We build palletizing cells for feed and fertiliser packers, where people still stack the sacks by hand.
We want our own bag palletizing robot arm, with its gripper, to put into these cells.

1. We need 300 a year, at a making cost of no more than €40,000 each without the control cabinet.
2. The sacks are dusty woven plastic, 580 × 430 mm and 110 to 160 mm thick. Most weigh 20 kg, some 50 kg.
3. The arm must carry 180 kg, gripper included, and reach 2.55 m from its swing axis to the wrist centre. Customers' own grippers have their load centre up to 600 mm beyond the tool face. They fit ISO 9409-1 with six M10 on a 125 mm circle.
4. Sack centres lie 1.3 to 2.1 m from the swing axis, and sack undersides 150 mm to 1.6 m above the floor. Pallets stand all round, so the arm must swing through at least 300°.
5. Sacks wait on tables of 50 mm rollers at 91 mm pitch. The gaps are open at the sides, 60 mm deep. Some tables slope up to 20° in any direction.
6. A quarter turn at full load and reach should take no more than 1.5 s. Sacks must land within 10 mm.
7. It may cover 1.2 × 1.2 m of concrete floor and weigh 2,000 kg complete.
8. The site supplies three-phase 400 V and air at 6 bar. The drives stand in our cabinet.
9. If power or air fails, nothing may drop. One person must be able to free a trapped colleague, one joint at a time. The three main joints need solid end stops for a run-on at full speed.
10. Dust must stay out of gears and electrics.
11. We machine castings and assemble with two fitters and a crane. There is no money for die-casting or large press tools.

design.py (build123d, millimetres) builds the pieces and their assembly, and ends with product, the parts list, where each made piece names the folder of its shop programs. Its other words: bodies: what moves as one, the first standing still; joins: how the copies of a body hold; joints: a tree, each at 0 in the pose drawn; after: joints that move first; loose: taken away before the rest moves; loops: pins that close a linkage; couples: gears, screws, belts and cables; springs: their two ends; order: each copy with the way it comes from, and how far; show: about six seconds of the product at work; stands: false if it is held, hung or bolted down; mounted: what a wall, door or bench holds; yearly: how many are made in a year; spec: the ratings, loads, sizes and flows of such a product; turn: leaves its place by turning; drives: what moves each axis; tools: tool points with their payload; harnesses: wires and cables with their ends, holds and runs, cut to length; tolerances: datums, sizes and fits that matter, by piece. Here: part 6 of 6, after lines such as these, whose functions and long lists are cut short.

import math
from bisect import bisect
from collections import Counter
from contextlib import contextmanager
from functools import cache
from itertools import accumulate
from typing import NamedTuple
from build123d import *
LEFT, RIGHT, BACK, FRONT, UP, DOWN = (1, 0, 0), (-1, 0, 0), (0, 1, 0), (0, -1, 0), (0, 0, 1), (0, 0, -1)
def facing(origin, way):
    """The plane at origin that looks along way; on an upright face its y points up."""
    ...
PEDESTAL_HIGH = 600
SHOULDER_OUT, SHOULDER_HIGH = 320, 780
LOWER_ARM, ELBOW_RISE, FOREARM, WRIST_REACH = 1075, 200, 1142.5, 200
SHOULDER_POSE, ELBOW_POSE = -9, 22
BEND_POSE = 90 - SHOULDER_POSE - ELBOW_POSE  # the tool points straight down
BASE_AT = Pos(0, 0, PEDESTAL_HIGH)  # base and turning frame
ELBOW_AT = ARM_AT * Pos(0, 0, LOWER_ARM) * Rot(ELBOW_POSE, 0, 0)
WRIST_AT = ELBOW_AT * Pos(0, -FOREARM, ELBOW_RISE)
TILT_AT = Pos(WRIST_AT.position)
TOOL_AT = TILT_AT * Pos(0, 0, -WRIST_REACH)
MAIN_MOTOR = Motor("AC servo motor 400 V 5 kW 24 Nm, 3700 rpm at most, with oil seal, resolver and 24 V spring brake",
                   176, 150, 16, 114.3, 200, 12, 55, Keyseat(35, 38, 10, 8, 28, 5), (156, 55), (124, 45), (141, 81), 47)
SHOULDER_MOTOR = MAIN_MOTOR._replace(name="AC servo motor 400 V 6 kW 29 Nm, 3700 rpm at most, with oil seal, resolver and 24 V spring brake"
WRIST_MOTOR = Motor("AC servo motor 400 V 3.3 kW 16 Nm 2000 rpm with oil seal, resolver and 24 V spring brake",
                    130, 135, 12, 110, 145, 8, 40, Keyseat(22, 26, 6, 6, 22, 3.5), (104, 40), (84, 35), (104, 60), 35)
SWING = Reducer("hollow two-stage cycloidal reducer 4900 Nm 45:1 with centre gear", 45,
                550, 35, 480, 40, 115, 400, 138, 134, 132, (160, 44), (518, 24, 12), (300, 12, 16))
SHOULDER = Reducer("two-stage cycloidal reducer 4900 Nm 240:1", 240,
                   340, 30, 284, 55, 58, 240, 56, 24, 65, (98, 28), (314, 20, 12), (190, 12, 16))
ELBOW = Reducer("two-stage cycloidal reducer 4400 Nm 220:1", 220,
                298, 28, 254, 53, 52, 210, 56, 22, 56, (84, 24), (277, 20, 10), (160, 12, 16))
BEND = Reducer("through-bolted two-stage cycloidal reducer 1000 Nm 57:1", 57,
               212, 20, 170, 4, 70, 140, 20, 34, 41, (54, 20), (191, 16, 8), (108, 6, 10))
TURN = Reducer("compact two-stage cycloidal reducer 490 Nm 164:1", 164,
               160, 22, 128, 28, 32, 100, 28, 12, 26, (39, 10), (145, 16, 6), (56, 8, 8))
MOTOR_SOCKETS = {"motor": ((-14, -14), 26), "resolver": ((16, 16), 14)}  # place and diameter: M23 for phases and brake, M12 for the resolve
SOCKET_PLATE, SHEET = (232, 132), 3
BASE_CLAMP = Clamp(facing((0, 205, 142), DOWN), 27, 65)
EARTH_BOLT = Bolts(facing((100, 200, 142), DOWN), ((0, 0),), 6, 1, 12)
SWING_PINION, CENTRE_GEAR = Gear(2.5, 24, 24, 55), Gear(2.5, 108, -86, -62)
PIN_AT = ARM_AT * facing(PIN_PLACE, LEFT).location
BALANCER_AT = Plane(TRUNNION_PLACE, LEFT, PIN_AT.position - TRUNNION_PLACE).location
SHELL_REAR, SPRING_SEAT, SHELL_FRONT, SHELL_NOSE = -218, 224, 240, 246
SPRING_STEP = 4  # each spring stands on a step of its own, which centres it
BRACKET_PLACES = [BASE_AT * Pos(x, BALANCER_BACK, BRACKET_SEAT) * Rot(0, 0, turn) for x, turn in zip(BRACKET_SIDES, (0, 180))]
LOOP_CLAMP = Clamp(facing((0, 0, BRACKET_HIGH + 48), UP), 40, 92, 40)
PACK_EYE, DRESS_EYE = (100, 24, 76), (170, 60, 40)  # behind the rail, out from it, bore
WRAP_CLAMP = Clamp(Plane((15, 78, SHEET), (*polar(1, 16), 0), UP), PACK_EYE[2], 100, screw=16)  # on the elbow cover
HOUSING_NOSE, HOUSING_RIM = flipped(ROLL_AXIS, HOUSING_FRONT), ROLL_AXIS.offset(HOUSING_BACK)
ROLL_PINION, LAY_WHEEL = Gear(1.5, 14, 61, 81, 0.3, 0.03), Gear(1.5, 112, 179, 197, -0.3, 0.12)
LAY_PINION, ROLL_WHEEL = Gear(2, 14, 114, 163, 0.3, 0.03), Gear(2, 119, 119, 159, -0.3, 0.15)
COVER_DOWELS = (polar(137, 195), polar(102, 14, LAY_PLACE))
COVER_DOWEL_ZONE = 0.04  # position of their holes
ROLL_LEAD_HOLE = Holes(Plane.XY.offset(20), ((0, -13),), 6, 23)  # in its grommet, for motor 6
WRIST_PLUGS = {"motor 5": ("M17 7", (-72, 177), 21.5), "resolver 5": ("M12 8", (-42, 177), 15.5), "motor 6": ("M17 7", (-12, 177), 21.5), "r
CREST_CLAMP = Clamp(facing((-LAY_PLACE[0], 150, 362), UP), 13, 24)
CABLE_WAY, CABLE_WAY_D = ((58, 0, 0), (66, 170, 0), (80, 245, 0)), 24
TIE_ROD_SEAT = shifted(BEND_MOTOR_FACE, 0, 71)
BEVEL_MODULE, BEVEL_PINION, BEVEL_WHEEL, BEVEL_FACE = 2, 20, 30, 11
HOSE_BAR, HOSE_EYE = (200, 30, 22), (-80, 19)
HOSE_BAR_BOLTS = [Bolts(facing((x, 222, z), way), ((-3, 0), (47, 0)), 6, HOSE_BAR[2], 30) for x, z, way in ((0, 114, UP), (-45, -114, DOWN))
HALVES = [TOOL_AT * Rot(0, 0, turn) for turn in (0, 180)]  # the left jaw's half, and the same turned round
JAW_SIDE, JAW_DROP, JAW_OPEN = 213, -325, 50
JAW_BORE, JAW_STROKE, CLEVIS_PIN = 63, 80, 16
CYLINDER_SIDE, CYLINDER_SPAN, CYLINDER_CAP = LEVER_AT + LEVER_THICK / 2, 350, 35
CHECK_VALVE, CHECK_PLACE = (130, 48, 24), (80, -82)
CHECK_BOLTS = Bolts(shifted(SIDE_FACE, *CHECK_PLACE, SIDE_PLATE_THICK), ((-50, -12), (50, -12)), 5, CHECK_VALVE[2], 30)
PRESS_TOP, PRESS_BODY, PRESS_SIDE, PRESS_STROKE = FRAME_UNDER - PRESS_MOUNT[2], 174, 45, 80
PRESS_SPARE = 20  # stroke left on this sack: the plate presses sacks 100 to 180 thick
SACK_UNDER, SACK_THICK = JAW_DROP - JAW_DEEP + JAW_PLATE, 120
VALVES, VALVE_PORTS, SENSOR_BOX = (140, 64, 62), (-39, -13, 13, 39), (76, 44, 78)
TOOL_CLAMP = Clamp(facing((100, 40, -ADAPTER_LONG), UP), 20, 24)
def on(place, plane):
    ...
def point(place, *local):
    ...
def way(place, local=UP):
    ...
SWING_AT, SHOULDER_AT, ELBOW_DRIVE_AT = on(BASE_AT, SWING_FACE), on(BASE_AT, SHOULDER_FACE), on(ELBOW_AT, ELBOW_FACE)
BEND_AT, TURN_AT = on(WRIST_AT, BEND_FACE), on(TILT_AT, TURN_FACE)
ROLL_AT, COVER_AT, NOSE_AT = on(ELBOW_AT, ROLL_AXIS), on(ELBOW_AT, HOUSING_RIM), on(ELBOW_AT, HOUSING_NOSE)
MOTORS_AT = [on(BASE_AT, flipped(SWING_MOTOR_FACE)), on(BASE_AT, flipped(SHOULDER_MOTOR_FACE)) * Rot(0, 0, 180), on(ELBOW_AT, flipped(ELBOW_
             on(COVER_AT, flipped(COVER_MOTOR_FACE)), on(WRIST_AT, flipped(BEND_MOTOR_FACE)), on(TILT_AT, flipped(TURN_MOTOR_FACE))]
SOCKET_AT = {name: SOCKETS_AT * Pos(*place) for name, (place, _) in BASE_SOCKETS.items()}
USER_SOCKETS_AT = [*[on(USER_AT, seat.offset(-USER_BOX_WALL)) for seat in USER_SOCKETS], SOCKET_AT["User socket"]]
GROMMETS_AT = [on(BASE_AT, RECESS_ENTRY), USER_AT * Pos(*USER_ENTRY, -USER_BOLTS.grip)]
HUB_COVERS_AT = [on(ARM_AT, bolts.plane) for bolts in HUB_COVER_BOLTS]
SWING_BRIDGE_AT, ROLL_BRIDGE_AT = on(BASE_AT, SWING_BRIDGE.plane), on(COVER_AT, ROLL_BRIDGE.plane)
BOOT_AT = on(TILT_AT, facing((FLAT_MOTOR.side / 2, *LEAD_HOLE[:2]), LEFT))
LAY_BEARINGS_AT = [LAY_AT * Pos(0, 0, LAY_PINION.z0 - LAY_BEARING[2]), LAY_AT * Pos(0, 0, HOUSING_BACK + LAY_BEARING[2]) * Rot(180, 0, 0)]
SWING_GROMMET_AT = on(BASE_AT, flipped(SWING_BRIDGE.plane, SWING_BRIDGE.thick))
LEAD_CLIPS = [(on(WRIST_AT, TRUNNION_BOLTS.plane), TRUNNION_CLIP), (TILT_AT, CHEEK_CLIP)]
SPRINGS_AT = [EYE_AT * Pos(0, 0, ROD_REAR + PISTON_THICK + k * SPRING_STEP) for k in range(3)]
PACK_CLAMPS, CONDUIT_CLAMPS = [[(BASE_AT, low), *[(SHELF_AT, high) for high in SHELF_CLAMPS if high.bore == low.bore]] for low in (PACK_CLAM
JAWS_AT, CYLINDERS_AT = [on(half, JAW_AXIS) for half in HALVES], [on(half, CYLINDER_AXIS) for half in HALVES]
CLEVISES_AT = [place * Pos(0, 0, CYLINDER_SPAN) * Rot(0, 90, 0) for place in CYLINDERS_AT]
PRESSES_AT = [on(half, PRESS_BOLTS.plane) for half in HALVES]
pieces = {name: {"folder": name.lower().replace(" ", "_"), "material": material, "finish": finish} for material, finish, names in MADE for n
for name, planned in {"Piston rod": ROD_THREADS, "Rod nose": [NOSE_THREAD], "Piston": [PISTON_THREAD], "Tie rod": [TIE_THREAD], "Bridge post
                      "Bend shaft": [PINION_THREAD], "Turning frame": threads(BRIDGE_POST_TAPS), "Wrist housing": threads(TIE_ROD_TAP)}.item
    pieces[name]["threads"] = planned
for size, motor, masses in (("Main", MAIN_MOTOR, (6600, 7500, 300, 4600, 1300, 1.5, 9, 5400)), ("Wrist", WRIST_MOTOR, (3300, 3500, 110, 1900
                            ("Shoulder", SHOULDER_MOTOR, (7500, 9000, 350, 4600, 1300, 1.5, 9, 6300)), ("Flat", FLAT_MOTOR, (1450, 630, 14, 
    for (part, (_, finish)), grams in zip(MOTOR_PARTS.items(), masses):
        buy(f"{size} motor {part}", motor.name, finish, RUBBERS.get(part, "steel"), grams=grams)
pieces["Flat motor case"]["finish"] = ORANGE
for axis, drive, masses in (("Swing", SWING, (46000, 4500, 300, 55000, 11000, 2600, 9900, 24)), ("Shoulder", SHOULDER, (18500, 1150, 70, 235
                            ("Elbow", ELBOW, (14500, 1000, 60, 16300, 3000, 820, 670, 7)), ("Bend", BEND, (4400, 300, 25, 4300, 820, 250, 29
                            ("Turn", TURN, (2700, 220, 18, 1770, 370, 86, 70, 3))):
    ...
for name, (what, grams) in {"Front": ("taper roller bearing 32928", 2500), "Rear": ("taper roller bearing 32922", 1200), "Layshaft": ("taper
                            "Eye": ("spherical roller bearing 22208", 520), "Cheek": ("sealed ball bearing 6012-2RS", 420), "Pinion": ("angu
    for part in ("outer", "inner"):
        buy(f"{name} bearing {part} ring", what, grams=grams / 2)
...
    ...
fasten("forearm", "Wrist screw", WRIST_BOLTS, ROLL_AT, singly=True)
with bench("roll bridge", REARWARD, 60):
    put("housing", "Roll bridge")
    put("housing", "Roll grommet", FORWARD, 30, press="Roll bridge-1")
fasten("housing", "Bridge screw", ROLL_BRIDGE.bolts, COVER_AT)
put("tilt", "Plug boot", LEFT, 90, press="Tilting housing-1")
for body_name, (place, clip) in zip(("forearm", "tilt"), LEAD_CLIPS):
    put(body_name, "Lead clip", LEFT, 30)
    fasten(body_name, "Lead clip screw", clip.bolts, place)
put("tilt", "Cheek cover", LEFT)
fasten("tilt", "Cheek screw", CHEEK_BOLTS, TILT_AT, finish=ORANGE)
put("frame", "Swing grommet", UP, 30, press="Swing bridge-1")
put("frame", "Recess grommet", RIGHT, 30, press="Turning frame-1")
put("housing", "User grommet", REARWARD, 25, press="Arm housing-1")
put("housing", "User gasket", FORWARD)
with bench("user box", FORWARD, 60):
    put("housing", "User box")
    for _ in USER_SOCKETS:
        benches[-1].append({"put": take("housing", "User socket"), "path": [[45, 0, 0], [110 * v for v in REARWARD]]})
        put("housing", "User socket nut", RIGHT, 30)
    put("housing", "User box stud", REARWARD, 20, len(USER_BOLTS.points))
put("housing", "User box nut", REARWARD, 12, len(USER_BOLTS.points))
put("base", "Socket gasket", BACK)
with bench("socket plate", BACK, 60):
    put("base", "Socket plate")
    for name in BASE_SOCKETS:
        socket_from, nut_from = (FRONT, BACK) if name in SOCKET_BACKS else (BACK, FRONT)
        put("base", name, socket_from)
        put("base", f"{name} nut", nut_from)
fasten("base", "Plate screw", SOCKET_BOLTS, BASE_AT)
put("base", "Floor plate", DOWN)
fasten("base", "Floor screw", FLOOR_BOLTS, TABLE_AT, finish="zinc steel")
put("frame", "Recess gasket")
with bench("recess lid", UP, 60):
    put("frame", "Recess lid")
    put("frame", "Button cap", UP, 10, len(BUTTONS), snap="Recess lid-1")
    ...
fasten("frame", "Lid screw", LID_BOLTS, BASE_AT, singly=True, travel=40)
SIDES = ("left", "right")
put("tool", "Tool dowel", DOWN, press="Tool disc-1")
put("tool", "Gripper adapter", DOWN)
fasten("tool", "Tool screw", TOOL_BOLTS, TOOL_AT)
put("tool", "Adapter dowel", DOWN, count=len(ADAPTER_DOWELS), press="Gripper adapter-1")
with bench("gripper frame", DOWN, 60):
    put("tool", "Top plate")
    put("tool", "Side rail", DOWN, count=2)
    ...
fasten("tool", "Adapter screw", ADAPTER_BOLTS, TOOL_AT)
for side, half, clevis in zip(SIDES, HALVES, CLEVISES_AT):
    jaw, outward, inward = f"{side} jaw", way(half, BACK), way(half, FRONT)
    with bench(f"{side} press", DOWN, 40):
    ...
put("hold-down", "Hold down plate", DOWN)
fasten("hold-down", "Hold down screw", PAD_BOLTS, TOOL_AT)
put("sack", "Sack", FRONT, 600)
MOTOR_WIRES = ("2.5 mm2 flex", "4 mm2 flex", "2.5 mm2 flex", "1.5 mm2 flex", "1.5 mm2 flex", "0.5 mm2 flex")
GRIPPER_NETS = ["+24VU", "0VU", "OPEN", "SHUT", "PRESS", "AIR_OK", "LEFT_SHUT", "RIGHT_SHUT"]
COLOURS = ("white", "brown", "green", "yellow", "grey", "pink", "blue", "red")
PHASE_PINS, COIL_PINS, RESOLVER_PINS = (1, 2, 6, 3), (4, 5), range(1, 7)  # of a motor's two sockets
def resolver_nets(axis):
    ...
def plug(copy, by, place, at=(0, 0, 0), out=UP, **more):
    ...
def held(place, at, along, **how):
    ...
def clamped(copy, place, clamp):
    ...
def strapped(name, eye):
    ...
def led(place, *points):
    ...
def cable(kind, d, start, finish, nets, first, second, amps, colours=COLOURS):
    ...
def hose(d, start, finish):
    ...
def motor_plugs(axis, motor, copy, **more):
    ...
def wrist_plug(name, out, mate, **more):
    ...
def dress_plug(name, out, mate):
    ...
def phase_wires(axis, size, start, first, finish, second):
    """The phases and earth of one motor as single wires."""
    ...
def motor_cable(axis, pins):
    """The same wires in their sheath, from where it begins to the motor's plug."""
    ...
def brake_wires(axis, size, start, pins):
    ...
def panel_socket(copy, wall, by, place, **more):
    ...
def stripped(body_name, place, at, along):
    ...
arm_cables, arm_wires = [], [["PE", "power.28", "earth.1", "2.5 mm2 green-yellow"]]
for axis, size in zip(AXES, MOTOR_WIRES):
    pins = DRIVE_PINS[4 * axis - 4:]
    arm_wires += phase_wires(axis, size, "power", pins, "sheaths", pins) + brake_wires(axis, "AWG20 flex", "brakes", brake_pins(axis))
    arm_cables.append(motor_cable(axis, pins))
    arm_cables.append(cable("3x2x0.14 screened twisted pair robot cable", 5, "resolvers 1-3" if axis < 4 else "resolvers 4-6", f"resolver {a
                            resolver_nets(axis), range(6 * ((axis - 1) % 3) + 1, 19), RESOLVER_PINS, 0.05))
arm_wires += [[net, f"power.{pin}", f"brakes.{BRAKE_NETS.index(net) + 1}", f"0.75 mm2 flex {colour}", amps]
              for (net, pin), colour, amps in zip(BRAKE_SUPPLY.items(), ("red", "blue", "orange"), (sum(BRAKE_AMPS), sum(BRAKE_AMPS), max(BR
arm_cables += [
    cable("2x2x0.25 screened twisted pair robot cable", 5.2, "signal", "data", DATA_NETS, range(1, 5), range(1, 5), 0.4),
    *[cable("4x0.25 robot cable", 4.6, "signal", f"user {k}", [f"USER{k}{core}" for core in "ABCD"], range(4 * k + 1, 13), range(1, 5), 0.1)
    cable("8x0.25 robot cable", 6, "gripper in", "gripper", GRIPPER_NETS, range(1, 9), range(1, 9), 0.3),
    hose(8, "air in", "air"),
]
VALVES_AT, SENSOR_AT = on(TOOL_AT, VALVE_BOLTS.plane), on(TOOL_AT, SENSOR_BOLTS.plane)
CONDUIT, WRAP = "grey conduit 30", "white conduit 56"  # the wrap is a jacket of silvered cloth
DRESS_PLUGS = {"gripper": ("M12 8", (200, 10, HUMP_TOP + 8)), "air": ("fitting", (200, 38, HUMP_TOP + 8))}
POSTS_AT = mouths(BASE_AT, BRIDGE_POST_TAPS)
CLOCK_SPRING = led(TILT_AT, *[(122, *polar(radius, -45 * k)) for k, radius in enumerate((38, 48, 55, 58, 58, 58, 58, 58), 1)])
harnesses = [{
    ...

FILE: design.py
    "ends": {
        "power": panel_socket("Power socket-1", "Socket plate-1", "M40 28", SOCKET_AT["Power socket"]),
        "sheaths": stripped("frame", SWING_GROMMET_AT, (0, 0, 30), DOWN),
        "earth": plug("Earth screw-1", "ring M6", on(BASE_AT, EARTH_BOLT.plane), (0, 0, EARTH_BOLT.grip), out=FRONT, row=DOWN),
        "signal": panel_socket("Signal socket-1", "Socket plate-1", "M23 12", SOCKET_AT["Signal socket"]),
        "gripper in": panel_socket("User socket-3", "Socket plate-1", "M12 8", USER_SOCKETS_AT[2]),
        "air in": plug("Air inlet-1", "fitting", SOCKET_AT["Air inlet"], (0, 0, SHEET - 20), DOWN),
        "resolvers 1-3": {"board": "Measurement board-1", "ref": "J1"},
        "resolvers 4-6": {"board": "Measurement board-1", "ref": "J2"},
        "data": {"board": "Measurement board-1", "ref": "J3"},
        "brakes": {"board": "Brake board-1", "ref": "J1", "keyed": "a blanked cavity 8 and a red sleeve"},
        **motor_plugs(1, MAIN_MOTOR, "Main motor resolver-1", exit=FRONT),
        **motor_plugs(2, SHOULDER_MOTOR, "Shoulder motor resolver-1", exit=BACK),
        **motor_plugs(3, MAIN_MOTOR, "Main motor resolver-2", exit=OVER),
        **motor_plugs(4, WRIST_MOTOR, "Wrist motor resolver-1", exit=OVER),
        **{name: wrist_plug(name, DOWN, f"Motor {name[-1]}.{name} in") for name in WRIST_PLUGS},
        **{f"user {k}": panel_socket(f"User socket-{k}", "User box-1", "M12 8", USER_SOCKETS_AT[k - 1], keyed="numbered sleeves") for k in (1, 2)},
        **{name: dress_plug(name, RIGHT, f"Dress.{name} in") for name in DRESS_PLUGS},
    },
    "holds": {
        "trunk": clamped("Trunk clamp-1", BASE_AT, BASE_CLAMP),
        "swing": held(SWING_GROMMET_AT, (0, 0, 8), DOWN, by="Swing grommet-1", after="Swing grommet-1"),
        "fork": held(SWING_BRIDGE_AT, (0, 0, 55), UP),
        "recess post": held(POSTS_AT[0], (0, -19.5, 200), UP, tie="Bridge post-1"),
        "pack post": held(POSTS_AT[1], (0, -22.5, 200), UP, tie="Bridge post-2"),
        "dress post": held(POSTS_AT[1], (0, 14.5, 160), UP, tie="Bridge post-2"),
        "recess": held(GROMMETS_AT[0], (0, 0, 8), DOWN, by="Recess grommet-1", after="Recess grommet-1"),
        "fork 2": held(BASE_AT, (-265, -150, 775), BACK),
        "pack": clamped("Pack clamp-1", *PACK_CLAMPS[0]),
        "wrap foot": held(BASE_AT, (330, -205, 415), (0.7, -0.55, 0.4)),
        **strapped("pack", PACK_EYE),
        "wrap head": clamped("Wrap clamp-1", HUB_COVERS_AT[1], WRAP_CLAMP),
        "pack out": clamped("Pack clamp-3", *PACK_CLAMPS[2]),
        "pack top": clamped("Pack clamp-2", *PACK_CLAMPS[1]),
        "fork 3": held(ELBOW_AT, (-235, -10, 165), UP),
        "user box": held(GROMMETS_AT[1], (0, 0, 8), UP, by="User grommet-1", after="User grommet-1"),
        "crest": clamped("Crest clamp-1", ELBOW_AT, CREST_CLAMP),
        "fork 4": held(ELBOW_AT, (-150, 480, 320), (0, -0.6, 0.8)),
        "wrist fork": held(ELBOW_AT, (10, 20, 381), BACK),
    },
    "runs": [
        {"via": ["power", 200, "trunk"], "cover": "ties"}, ["signal", 210, "trunk"], ["gripper in", 230, "trunk"], ["air in", 245, "trunk"],
        ["power", 215, "earth"],
        ["trunk", 796, *led(BASE_AT, (0, 40, 110), (0, 0, 260)), "sheaths", 22, "swing", 57, "fork"],
        {"via": ["fork", 165, "motor 1"], "cover": "braid"}, ["fork", 210, "resolver 1"],
        {"via": ["fork", 320, "fork 2", 180, "motor 2"], "cover": "braid"}, ["fork 2", 155, "resolver 2"],
        {"via": ["fork", 340, *led(BASE_AT, (-35, -40, 830), (-62, -72, 740)), "recess post", 265, "recess"], "cover": "braid"},
        ["recess", 190, "resolvers 1-3"], ["recess", 145, "resolvers 4-6"], ["recess", 125, "data"], ["recess", 200, "brakes"],
        {"via": ["fork", 335, *led(BASE_AT, (45, -5, 830), (84, 2, 740)), "pack post", 240, "pack"], "cover": "braid"},
        {"via": ["fork", 375, *led(BASE_AT, (25, 35, 830), (60, 60, 740)), "dress post"], "cover": "braid"}, ["dress post", 230, "gripper"], ["dress post", 235, "air"],
        {"via": ["pack", 230, "wrap foot"], "cover": "sleeve"},
        {"via": ["wrap foot", 795, *led(BASE_AT, (425, -265, 600), (430, -240, 800)), "pack 1", 160, "pack 2", 160, "pack 3", 513, "wrap head"], "cover": WRAP},
        {"via": ["wrap head", 690, *led(ELBOW_AT, (430, -30, 220), (410, -160, 280)), "pack out", 172, "pack top"], "cover": "grey sleeve"},
        {"via": ["pack top", 485, *led(ELBOW_AT, (-160, -90, 330)), "fork 3", 145, "motor 3"], "cover": "braid"}, ["fork 3", 185, "resolver 3"],
        ["pack top", 560, *led(ELBOW_AT, (-130, -80, 330), (-200, -20, 190)), "user box"], ["user box", 200, "user 1"], ["user box", 210, "user 2"],
        {"via": ["pack top", 440, *led(ELBOW_AT, (-80, -80, 385)), "crest", 355, "fork 4", 150, "motor 4"], "cover": "braid"}, ["fork 4", 185, "resolver 4"],
        {"via": ["pack top", 240, *led(ELBOW_AT, (0, -110, 385)), "wrist fork"], "cover": "braid"},
        *[{"via": ["wrist fork", 165, name], "cover": "braid"} for name in WRIST_PLUGS],
    ],
    "wires": arm_wires,
    "cables": arm_cables,
}, {
    # It is plugged to motor 5 on the bench, and its tail is drawn through forearm and spindle as the wrist goes on.
    "name": "Motor 5",
    "after": "Wrist trunnion-1",
    "ends": {
        **{f"{name} 5 in": wrist_plug(f"{name} 5", UP, f"Arm.{name} 5", after="Roll grommet-1") for name in MOTOR_SOCKETS},
        **motor_plugs(5, WRIST_MOTOR, "Wrist motor resolver-2"),
        "sheaths": stripped("housing", ROLL_BRIDGE_AT, (0, 0, -8), UP),
    },
    "holds": {
        "fork": held(ELBOW_AT, (40, 385, 335), (0, 0.5, -0.87)),
        "roll": held(ROLL_BRIDGE_AT, (0, 0, 10), UP, by="Roll grommet-1", after="Roll grommet-1"),
        "forearm": held(WRIST_AT, (0, 585, 0), BACK),
    },
    "runs": [
        *[{"via": [f"{name} 5 in", 150, "fork"], "cover": "braid"} for name in MOTOR_SOCKETS],
        {"via": ["fork", 255, *led(ELBOW_AT, (10, 350, 215)), "roll"], "cover": "braid"},
        ["roll", 18, "sheaths", 812, "forearm"], ["forearm", 78, "motor 5"], ["forearm", 105, "resolver 5"],
    ],
    "wires": phase_wires(5, MOTOR_WIRES[4], "sheaths", PHASE_PINS, "motor 5", PHASE_PINS) + brake_wires(5, "AWG20 flex", "motor 5 in", COIL_PINS),
    "cables": [{**motor_cable(5, PHASE_PINS), "to": "motor 5 in"},
               cable("3x2x0.14 screened twisted pair robot cable", 4.5, "resolver 5 in", "resolver 5", resolver_nets(5), RESOLVER_PINS, RESOLVER_PINS, 0.05)],
}, {
    # Motor 6 comes with its lead: fine wires and thin screened pairs, loose in a closed PUR sheath from the motor to the plugs.
    "name": "Motor 6",
    "after": "Wrist trunnion-1",
    "ends": {
        **{f"{name} 6 in": wrist_plug(f"{name} 6", UP, f"Arm.{name} 6", after="Roll grommet-1", fitted_in_place=True) for name in MOTOR_SOCKETS},
        "motor 6": plug("Flat motor case-1", "lead", BOOT_AT, row=BACK),
    },
    "holds": {
        "fork": held(ELBOW_AT, (0, 385, 335), (0, 0.5, -0.87)),
        "roll": held(ROLL_BRIDGE_AT, (*ROLL_LEAD_HOLE.points[0], 10), UP, by="Roll grommet-1", after="Roll grommet-1"),
        "wrist": held(on(WRIST_AT, TIE_ROD_SEAT), (-8.5, 0, 142), UP, tie="Tie rod-1"),
        **{name: {**clamped(f"Lead clip-{k}", *LEAD_CLIPS[k - 1]), "after": f"Lead clip-{k}"} for k, name in enumerate(("trunnion", "cheek"), 1)},
        "boot": held(BOOT_AT, (0, 0, 34), DOWN, by="Plug boot-1"),
    },
    "runs": [
        *[{"via": [f"{name} 6 in", 150, "fork"], "cover": "sleeve"} for name in MOTOR_SOCKETS],
        {"via": ["fork", 255, *led(ELBOW_AT, (-5, 350, 215)), "roll", 1040, *led(WRIST_AT, (-22, 1100, 10), (-35, 850, 25), (-30, 600, 35), (6, 440, 54)), "wrist"], "cover": "sleeve"},
        {"via": ["wrist", 545, *led(WRIST_AT, (70, 290, 40), *CABLE_WAY[:0:-1], (60, 30, 0), (80, 0, -3), (104, -2, -3), (121, 10, 17), (121.5, 27, 16)), "trunnion",
                 440, *CLOCK_SPRING, "cheek", 48, "boot", 36, "motor 6"], "cover": "sleeve"},
    ],
    "wires": phase_wires(6, "AWG22 PTFE", "motor 6 in", PHASE_PINS, "motor 6", PHASE_PINS) + brake_wires(6, "AWG24 PTFE", "motor 6 in", COIL_PINS),
    "cables": [cable("2x0.08 screened twisted pair PTFE robot cable", 1.8, "resolver 6 in", "motor 6", resolver_nets(6)[k:k + 2], RESOLVER_PINS[k:], (7 + k, 8 + k), 0.05, COLOURS[k:])
               for k in (0, 2, 4)],
}, {
    "name": "Dress",
    "ends": {
        **{f"{name} in": dress_plug(name, LEFT, f"Arm.{name}") for name in DRESS_PLUGS},
        "gripper": plug("Sensor box-1", "M12 8", SENSOR_AT, (SENSOR_BOX[0] / 2, 0, 34), LEFT, exit=BACK),
        "air": plug("Valve block-1", "fitting", VALVES_AT, (VALVES[0] / 2, 23, 13), LEFT),
    },
    "holds": {
        "dress": clamped("Conduit clamp-1", *CONDUIT_CLAMPS[0]),
        "loop": clamped("Loop clamp-1", BRACKET_PLACES[0], LOOP_CLAMP),
        **strapped("dress", DRESS_EYE),
        "dress top": clamped("Conduit clamp-2", *CONDUIT_CLAMPS[1]),
        "bar": held(on(WRIST_AT, HOSE_BAR_BOLTS[1].plane), (HOSE_EYE[0], 0, HOSE_BAR[2] / 2), UP, by="Hose bar-2"),
        "tool": clamped("Cable clamp-1", TOOL_AT, TOOL_CLAMP),
    },
    "runs": [
        ["gripper in", 235, "dress"], ["air in", 240, "dress"],
        {"via": ["dress", 805, *led(BASE_AT, (420, 330, 400), (440, 425, 515), (450, 437, 683)), "loop", 1200, *led(BASE_AT, (490, 18, 678), (500, -82, 552), (500, -179, 655)),
                 "dress 1", 160, "dress 2", 160, "dress 3", 1320, *led(ELBOW_AT, (420, 200, -53), (380, 190, 120), (320, 80, 310), (245, -150, 410)), "dress top"], "cover": CONDUIT},
        {"via": ["dress top", 1210, *led(ELBOW_AT, (-130, -330, 330), (-170, -640, 200)), "bar", 1200, *led(TOOL_AT, (-60, 274, 46), (50, 274, -54), (150, 300, -127)), "tool"], "cover": "blue sleeve"},
        ["tool", 160, "gripper"], ["tool", 275, *led(TOOL_AT, (60, -55, -138), (-20, -70, -142)), "air"],
    ],
    "cables": [cable("8x0.25 robot cable", 6, "gripper in", "gripper", GRIPPER_NETS, range(1, 9), range(1, 9), 0.3), hose(12, "air in", "air")],
}]


def link(name, start, length, points, finish, line):
    harnesses.append({"name": name, "ends": {"a": start, "b": finish}, "runs": [["a", length, *points, "b"]], "cables": [line]})


def air(name, start, length, points, finish):
    link(name, plug(start[0], "fitting", *start[1:]), length, points, plug(finish[0], "fitting", *finish[1:]), hose(6, "a", "b"))


def valve_port(x, side):
    return "Valve block-1", VALVES_AT, (x, side * VALVES[1] / 2, 14), (0, side, 0)


def sensor_port(x, leaves):
    return plug("Sensor box-1", "M12 8", SENSOR_AT, (x, 0, SENSOR_BOX[2]), keyed="numbered sleeves", exit=leaves)


# Gripper. For each half: the side of the valve block, and (length, way) to the check valve, to the press cylinder and to the jaw's switch.
GRIPPER_LINES = [(-1, (700, [(-120, -175, -155), (60, -145, -160), (250, -125, -140), (300, -60, -240)]), (477, [(-120, 120, -140), (-90, 202, -200)]), (557, [(-40, -62, -70), (-66, 10, -130), (-20, 130, -148), (10, 260, -160)])),
                 (1, (350, [(-230, 20, -140), (-300, 70, -200)]), (297, [(-110, -202, -180)]), (312, [(-12, -190, -120), (-10, -260, -160)]))]
for k, (side, half, cylinder, (face, check, press, switch)) in enumerate(zip(SIDES, HALVES, CYLINDERS_AT, GRIPPER_LINES), 1):
    for stroke, lane, jaw_port, jaw_hose, press_port in (("out", -1, 36, 578, -14), ("in", 1, 175, 428, 14 - PRESS_BODY)):
        check_port = lambda end: (f"Check valve-{k}", on(half, CHECK_BOLTS.plane), (end * CHECK_VALVE[0] / 2, 10 * lane, CHECK_VALVE[2] / 2), (end, 0, 0))
        beside = lambda points: led(TOOL_AT * Pos(5 * lane, 5 * lane, 0), *points)
        air(f"Valve to {side} jaw {stroke}", valve_port(VALVE_PORTS[2 - k] + 6 * lane, face), check[0], beside(check[1]), check_port(-1))
        air(f"Check valve to {side} jaw {stroke}", check_port(1), jaw_hose, led(half, (298, 305, -280), (200, 366 - 6 * lane, -260)), (f"Jaw cylinder-{k}", cylinder, (CYLINDER_CAP, 0, jaw_port), LEFT))
        air(f"Valve to {side} press {stroke}", valve_port(VALVE_PORTS[4 - k] - 6 * lane, -face), press[0] + 69 * lane, beside(press[1]),
            (f"Press cylinder-{k}", Pos(PRESSES_AT[k - 1].position), (-PRESS_SIDE / 2, 0, press_port), RIGHT))
    link(f"Switch of the {side} jaw", sensor_port(48 - 24 * k, way(half, BACK)), switch[0], led(TOOL_AT, *switch[1]), plug(f"Jaw cylinder-{k}", "lead", cylinder, (JAW_BORE / 2 + 5, 4, 146), BACK),
         cable("3x0.14 sensor cable", 3, "a", "b", (*GRIPPER_NETS[:2], GRIPPER_NETS[5 + k]), (1, 3, 4), (1, 3, 4), 0.02))
link("Valve cable", sensor_port(-24, RIGHT), 160, [], plug("Valve block-1", "M12 8", VALVES_AT, (VALVE_PORTS[0], 0, VALVES[2]), exit=LEFT),
     cable("6x0.25 sensor cable", 5, "a", "b", GRIPPER_NETS, range(1, 7), range(1, 7), 0.2))

# ================================================================ Product
def hinge(name, on_body, moves, place, axis=UP, span=None):
    return {"name": name, "type": "hinge", "on": on_body, "moves": moves, "at": point(place), "axis": way(place, axis), **({"range": span} if span else {})}


def slide(name, on_body, moves, place, span):
    return {**hinge(name, on_body, moves, place, UP, span), "type": "slide"}


def gears(follows, drive, pinion, wheel, *between):
    return {"follows": follows, "drive": drive, "ratio": -wheel.teeth / pinion.teeth, "between": between}


def reduces(follows, drive, reducer, axis, sign=1):
    return {"follows": follows, "drive": drive, "ratio": sign * reducer.ratio, "between": [f"{axis} reducer input-1", f"{axis} reducer carrier-1"], "unit": True}


def servo(joint, size, copy, rated, peak, speed):
    return {"joint": joint, "by": [f"{size} motor stator-{copy}", f"{size} motor rotor-{copy}"], "rated": rated, "peak": peak, "speed": speed, "brake": True}


def cover_dowel_holes(plane):
    return {"features": [{"at": point(plane.location, *place), "d": 8, "position": COVER_DOWEL_ZONE} for place in COVER_DOWELS]}


def reaching(out, high):
    """The joint angles that hold the sack level, so far out from axis 1 and so high above the floor."""
    run, rise = out - SHOULDER_OUT, high - SACK_UNDER + WRIST_REACH - PEDESTAL_HIGH - SHOULDER_HIGH
    span, upper = math.hypot(run, rise), math.hypot(FOREARM, ELBOW_RISE)
    corner = lambda a, b, c: math.degrees(math.acos((a * a + b * b - c * c) / (2 * a * b)))
    lean = math.degrees(math.atan2(run, rise)) - corner(LOWER_ARM, span, upper) - SHOULDER_POSE
    fold = 90 + math.degrees(math.atan2(ELBOW_RISE, FOREARM)) - corner(LOWER_ARM, upper, span) - ELBOW_POSE
    return {"shoulder": round(lean, 1), "elbow": round(fold, 1), "bend": round(-lean - fold, 1)}


JAWS_OPEN, LIFT = {f"{side} jaw": JAW_OPEN for side in SIDES}, 400
product = {
    "name": "Six-axis sack palletizing robot, 180 kg, 2.55 m",
    "yearly": 300,

    "pieces": pieces,
    "bodies": bodies,
    "joins": joins,
    "joints": [
        hinge("swing", "base", "frame", SWING_AT, DOWN, [-170, 170]),
        hinge("shoulder", "frame", "lower arm", SHOULDER_AT, UP, [-65 - SHOULDER_POSE, 85 - SHOULDER_POSE]),
        hinge("elbow", "lower arm", "housing", ELBOW_DRIVE_AT, UP, [-180 - ELBOW_POSE, 70 - ELBOW_POSE]),
        hinge("roll", "housing", "forearm", ROLL_AT, UP, [-300, 300]),
        hinge("bend", "forearm", "tilt", TILT_AT, LEFT, [-120 - BEND_POSE, 120 - BEND_POSE]),
        hinge("turn", "tilt", "tool", TURN_AT, UP, [-360, 360]),
        hinge("centre gear", "frame", "centre gear", SWING_AT, DOWN),
        hinge("rotor 1", "frame", "rotor 1", MOTORS_AT[0], DOWN),
        hinge("rotor 2", "frame", "rotor 2", MOTORS_AT[1]),
        hinge("rotor 3", "housing", "rotor 3", MOTORS_AT[2]),
        hinge("layshaft", "housing", "layshaft", LAY_BEARINGS_AT[0]),
        hinge("rotor 4", "housing", "rotor 4", MOTORS_AT[3], DOWN),
        hinge("bevel", "tilt", "bevel", BEND_AT),
        hinge("rotor 5", "forearm", "rotor 5", MOTORS_AT[4]),
        hinge("rotor 6", "tilt", "rotor 6", MOTORS_AT[5]),
        hinge("balancer", "frame", "balancer", BALANCER_AT, LEFT, [-30, 20]),
        slide("balancer rod", "balancer", "balancer rod", BALANCER_AT, [-4, 212]),
        *[joint for side, jaw, cylinder in zip(SIDES, JAWS_AT, CYLINDERS_AT) for joint in (
            hinge(f"{side} jaw", "tool", f"{side} jaw", jaw, DOWN, [0, JAW_OPEN]),
            hinge(f"{side} cylinder", "tool", f"{side} cylinder", cylinder, LEFT, [-3, 1]),
            slide(f"{side} rod", f"{side} cylinder", f"{side} rod", cylinder, [-JAW_STROKE, 0]))],
        slide("hold-down", "tool", "hold-down", PRESSES_AT[0], [-PRESS_SPARE, PRESS_STROKE - PRESS_SPARE]),
        {**slide("sack", "tool", "sack", on(TOOL_AT, facing((0, 0, SACK_UNDER), DOWN)), [0, LIFT]), "loose": True, "after": JAWS_OPEN},
    ],
    "loops": [{"between": ["balancer rod", "lower arm"], "at": point(PIN_AT), "axis": LEFT},
              *[{"between": [f"{side} rod", f"{side} jaw"], "at": point(clevis), "axis": BACK} for side, clevis in zip(SIDES, CLEVISES_AT)]],
    "couples": [
        reduces("centre gear", "swing", SWING, "Swing", -1),
        gears("rotor 1", "centre gear", SWING_PINION, CENTRE_GEAR, "Swing pinion-1", "Swing reducer input-1"),
        reduces("rotor 2", "shoulder", SHOULDER, "Shoulder"),
        reduces("rotor 3", "elbow", ELBOW, "Elbow", -1),
        gears("layshaft", "roll", LAY_PINION, ROLL_WHEEL, "Layshaft-1", "Roll wheel-1"),
        gears("rotor 4", "layshaft", ROLL_PINION, LAY_WHEEL, "Roll pinion-1", "Lay wheel-1"),
        reduces("bevel", "bend", BEND, "Bend", -1),
        # The bevel wheel's angle is counted from the tilting housing, its pinion's from the forearm.
        {"follows": "rotor 5", "drive": "bevel", "ratio": -BEVEL_WHEEL / BEVEL_PINION * (1 - 1 / BEND.ratio), "between": ["Bevel pinion-1", "Bevel wheel-1"]},
        reduces("rotor 6", "turn", TURN, "Turn"),
    ],
    "springs": [{"copy": f"{name}-1", "from": ["balancer rod", point(SPRINGS_AT[k])], "to": ["balancer", point(BALANCER_AT, 0, 0, SPRING_SEAT + k * SPRING_STEP)]}
                for k, name in enumerate(SPRINGS)],
    # Rated torque is the motor's times the ratio at 85% (spur gears 90%), or the reducer's if that is less.
    # The balancer takes 1950 Nm off the shoulder at 30 degrees, 3050 at 45 and 5100 at 85. With the full payload, gripper included, and the forearm level
    # that leaves it about 4360 Nm at most, or 4890 with the load 300 mm further out, under the reducer's 4900 and the 5900 that the motor gives through it.
    # The cylinders are rated at 85% of their thrust.
    "drives": [
        servo("swing", "Main", 1, 4100, 11000, 100), servo("shoulder", "Shoulder", 1, 4900, 12250, 90), servo("elbow", "Main", 2, 4400, 11000, 90),
        servo("roll", "Wrist", 1, 970, 1900, 170), servo("bend", "Wrist", 2, 1000, 2000, 120), servo("turn", "Flat", 1, 490, 1100, 190),
        *[{"joint": f"{side} jaw", "by": [f"Jaw cylinder-{k + 1}", f"Jaw rod-{k + 1}"], "rated": 136, "peak": 160, "speed": 150} for k, side in enumerate(SIDES)],
        {"joint": "hold-down", "by": ["Press cylinder-1", "Press rod-1"], "rated": 270, "peak": 320, "speed": 300},  # both cylinders at 2 bar; one is named
    ],
    "tools": [{"on": "Tool disc-1", "at": point(TOOL_AT), "payload_kg": 180}],
    "tolerances": {
        "Arm housing": cover_dowel_holes(HOUSING_RIM.offset(-5)),
        "Gear cover": cover_dowel_holes(Plane.XY.offset(5)),
        "together": [["Gripper adapter", "Top plate"]],
    },
    "harnesses": harnesses,
    "order": order,
    "show": [
        {"move": {"swing": -35, **reaching(1750, 1650), "roll": 22}, "seconds": 1.2},
        {"move": {"swing": 45, **reaching(1900, 1100), "roll": -15, "turn": 45}, "seconds": 1.4},
        {"move": {"swing": 90, **reaching(1800, 80), "roll": 0, "turn": 90}, "seconds": 1.5},
        {"move": JAWS_OPEN, "seconds": 0.5},
        {"move": {"sack": 80, "hold-down": PRESS_STROKE - PRESS_SPARE}, "seconds": 0.4},
        {"move": {**reaching(1800, LIFT), "sack": LIFT}, "seconds": 1},
    ],
    "stands": False,
    "mounted": ["Sole plate-1"],
    "spec": {
        "grams": 1750000,  # 1310 kg for the arm, and estimates of 390 kg for the pedestal and 50 kg for the gripper
        "volts": 400,
        "mates": [["Tool disc-1", "PCD 125"]],
        # on each jaw: half of a 50 kg sack at 2 g, and half of the hold-down's force
        "loads": [{"on": f"Jaw plate-{k}", "newtons": 650, "way": DOWN} for k in (1, 2)],
    },
}
